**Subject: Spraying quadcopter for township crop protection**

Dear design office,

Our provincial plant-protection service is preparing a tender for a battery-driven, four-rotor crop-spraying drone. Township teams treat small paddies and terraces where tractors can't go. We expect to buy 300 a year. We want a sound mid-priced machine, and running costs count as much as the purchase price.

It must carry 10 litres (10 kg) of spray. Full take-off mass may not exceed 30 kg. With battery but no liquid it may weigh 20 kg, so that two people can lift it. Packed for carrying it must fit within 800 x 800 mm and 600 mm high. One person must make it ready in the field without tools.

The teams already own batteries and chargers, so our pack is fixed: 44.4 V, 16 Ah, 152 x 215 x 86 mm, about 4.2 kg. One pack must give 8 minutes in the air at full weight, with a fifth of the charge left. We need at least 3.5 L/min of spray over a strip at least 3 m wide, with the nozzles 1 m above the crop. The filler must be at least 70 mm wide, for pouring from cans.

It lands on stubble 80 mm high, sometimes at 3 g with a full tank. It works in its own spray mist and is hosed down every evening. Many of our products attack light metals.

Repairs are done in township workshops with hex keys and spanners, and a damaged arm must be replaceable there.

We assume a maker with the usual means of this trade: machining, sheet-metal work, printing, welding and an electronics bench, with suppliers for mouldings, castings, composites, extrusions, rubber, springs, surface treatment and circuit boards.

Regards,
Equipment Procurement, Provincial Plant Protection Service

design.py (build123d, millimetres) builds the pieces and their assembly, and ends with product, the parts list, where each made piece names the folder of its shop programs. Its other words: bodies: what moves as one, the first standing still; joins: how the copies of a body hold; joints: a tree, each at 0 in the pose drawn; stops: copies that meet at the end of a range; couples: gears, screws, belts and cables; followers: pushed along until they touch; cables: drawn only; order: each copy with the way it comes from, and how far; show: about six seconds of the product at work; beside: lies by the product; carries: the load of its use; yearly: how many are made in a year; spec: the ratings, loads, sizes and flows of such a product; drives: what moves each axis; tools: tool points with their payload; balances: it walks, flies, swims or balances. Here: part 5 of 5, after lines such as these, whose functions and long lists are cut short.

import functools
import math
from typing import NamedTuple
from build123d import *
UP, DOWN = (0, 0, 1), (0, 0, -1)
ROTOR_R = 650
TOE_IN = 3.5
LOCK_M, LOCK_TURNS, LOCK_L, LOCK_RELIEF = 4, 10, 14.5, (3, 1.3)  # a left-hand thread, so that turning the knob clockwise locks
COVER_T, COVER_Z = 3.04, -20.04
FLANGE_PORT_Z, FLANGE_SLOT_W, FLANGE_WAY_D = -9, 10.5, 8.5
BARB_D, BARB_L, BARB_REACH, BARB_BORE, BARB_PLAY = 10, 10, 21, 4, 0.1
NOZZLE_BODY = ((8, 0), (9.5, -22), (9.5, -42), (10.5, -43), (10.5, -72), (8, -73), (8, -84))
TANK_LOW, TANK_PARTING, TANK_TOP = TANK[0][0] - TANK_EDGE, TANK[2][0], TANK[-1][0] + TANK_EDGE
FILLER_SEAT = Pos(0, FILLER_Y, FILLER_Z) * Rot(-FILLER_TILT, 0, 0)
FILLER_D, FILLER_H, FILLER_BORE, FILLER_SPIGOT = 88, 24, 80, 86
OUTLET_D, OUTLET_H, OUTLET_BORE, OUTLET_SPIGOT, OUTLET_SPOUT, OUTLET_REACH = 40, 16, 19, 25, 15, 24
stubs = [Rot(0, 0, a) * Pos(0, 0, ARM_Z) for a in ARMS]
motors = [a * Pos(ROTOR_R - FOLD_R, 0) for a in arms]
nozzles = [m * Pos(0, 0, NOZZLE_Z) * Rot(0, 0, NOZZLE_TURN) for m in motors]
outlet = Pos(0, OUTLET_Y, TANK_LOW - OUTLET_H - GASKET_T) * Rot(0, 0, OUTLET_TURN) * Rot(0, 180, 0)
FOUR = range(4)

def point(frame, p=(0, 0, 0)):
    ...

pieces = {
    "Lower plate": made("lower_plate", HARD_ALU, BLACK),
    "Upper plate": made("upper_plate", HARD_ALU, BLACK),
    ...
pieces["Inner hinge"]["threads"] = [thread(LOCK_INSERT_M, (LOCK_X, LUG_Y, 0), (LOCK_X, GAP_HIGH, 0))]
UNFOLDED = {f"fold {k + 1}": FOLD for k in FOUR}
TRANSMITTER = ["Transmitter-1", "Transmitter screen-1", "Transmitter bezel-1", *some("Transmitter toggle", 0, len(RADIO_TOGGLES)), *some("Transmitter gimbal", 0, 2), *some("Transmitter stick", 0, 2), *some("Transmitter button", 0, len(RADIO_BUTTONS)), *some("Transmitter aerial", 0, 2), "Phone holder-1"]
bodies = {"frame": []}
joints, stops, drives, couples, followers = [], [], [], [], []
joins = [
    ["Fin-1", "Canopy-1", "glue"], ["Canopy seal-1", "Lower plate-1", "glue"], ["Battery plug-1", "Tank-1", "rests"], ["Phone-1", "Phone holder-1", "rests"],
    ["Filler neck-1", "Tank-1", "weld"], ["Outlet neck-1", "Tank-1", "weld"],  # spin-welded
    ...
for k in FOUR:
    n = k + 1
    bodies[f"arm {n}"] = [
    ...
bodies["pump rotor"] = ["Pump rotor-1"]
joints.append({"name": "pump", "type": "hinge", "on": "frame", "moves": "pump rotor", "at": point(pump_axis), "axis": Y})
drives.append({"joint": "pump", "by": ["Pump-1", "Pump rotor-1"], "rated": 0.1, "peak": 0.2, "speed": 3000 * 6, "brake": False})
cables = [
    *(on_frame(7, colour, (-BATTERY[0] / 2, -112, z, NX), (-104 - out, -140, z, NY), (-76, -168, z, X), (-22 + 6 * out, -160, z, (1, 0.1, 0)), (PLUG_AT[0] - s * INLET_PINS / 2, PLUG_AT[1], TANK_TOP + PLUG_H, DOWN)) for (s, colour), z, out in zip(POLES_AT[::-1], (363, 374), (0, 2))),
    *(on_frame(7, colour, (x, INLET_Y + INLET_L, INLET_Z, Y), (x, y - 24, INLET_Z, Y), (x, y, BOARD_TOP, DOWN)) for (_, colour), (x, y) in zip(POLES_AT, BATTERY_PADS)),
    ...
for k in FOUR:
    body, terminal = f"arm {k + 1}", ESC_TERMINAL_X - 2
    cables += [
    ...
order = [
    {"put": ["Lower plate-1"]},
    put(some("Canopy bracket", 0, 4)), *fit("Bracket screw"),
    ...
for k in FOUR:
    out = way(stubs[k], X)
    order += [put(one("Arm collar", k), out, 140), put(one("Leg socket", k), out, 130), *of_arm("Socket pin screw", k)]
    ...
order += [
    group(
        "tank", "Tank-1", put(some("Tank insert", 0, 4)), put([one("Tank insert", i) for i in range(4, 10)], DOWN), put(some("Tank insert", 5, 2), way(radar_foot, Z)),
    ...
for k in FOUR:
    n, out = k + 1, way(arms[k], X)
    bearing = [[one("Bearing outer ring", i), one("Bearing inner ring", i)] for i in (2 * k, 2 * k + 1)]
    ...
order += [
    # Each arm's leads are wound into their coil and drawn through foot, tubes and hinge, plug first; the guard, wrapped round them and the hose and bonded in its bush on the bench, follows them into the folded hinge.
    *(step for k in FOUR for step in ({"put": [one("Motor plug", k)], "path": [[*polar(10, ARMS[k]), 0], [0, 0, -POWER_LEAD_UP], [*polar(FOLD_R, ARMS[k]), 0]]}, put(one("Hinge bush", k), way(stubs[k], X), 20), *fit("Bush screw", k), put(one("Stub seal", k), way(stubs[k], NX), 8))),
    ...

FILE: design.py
product = {
    "name": "Folding 10-litre crop-spraying quadcopter",
    "yearly": 300,
    "pieces": pieces,
    "bodies": bodies,
    "joins": joins,
    "joints": joints,
    "stops": stops,
    "couples": couples,
    "followers": followers,
    "drives": drives,
    "tools": [{"on": "Tank-1", "at": [0, 0, (TANK_LOW + TANK_TOP) / 2], "payload_kg": 10}],
    "balances": True,
    "cables": cables,
    "order": order,
    "beside": [*TRANSMITTER, "Phone-1", "Phone screen-1"],
    "carries": [{"on": ["Tank-1"], "newtons": 100}],
    "show": [
        {"move": UNFOLDED, "seconds": 1.6},
        {"move": {f"lock {k + 1}": 360 * LOCK_TURNS for k in FOUR}, "seconds": 0.9},
        {"move": {f"blade {k + 1}{side}": 90 + TOE_IN for k in FOUR for side in "ab"}, "seconds": 1},
        {"move": {**{f"rotor {k + 1}": 1800 for k in FOUR}, "pump": 1800}, "seconds": 3, "steady": True},
    ],
    "spec": {
        "grams": 17800,  # 27 kg at take-off less 10 kg of liquid; the transmitter's 0.8 kg is an estimate
        "volts": 44.4,
        "watts": 3600,
        # Full thrust less the arm's weight, where the open arm's rotor stands; the full tank with battery and pump in a 3 g landing.
        "loads": [{"on": "Inner hinge-1", "newtons": 130, "way": UP, "at": point(stubs[0], (ROTOR_R, 0, 0))}, {"on": "Tank-1", "newtons": 490, "way": DOWN}],
        "flows": [
            {"of": "water", "bar": 0.02, "in": point(FILLER_SEAT, (0, 0, FILLER_H / 2)), "out": point(outlet, (0, OUTLET_REACH - 2, OUTLET_SPOUT)), "bore": 6},
            {"of": "water", "bar": 3.5, "in": point(motors[0], (2 - BARB_REACH, 0, COVER_Z + FLANGE_PORT_Z)), "out": point(nozzles[0], (0, 0, NOZZLE_BODY[-1][1] - 14)), "bore": 3},
        ],
    },
}
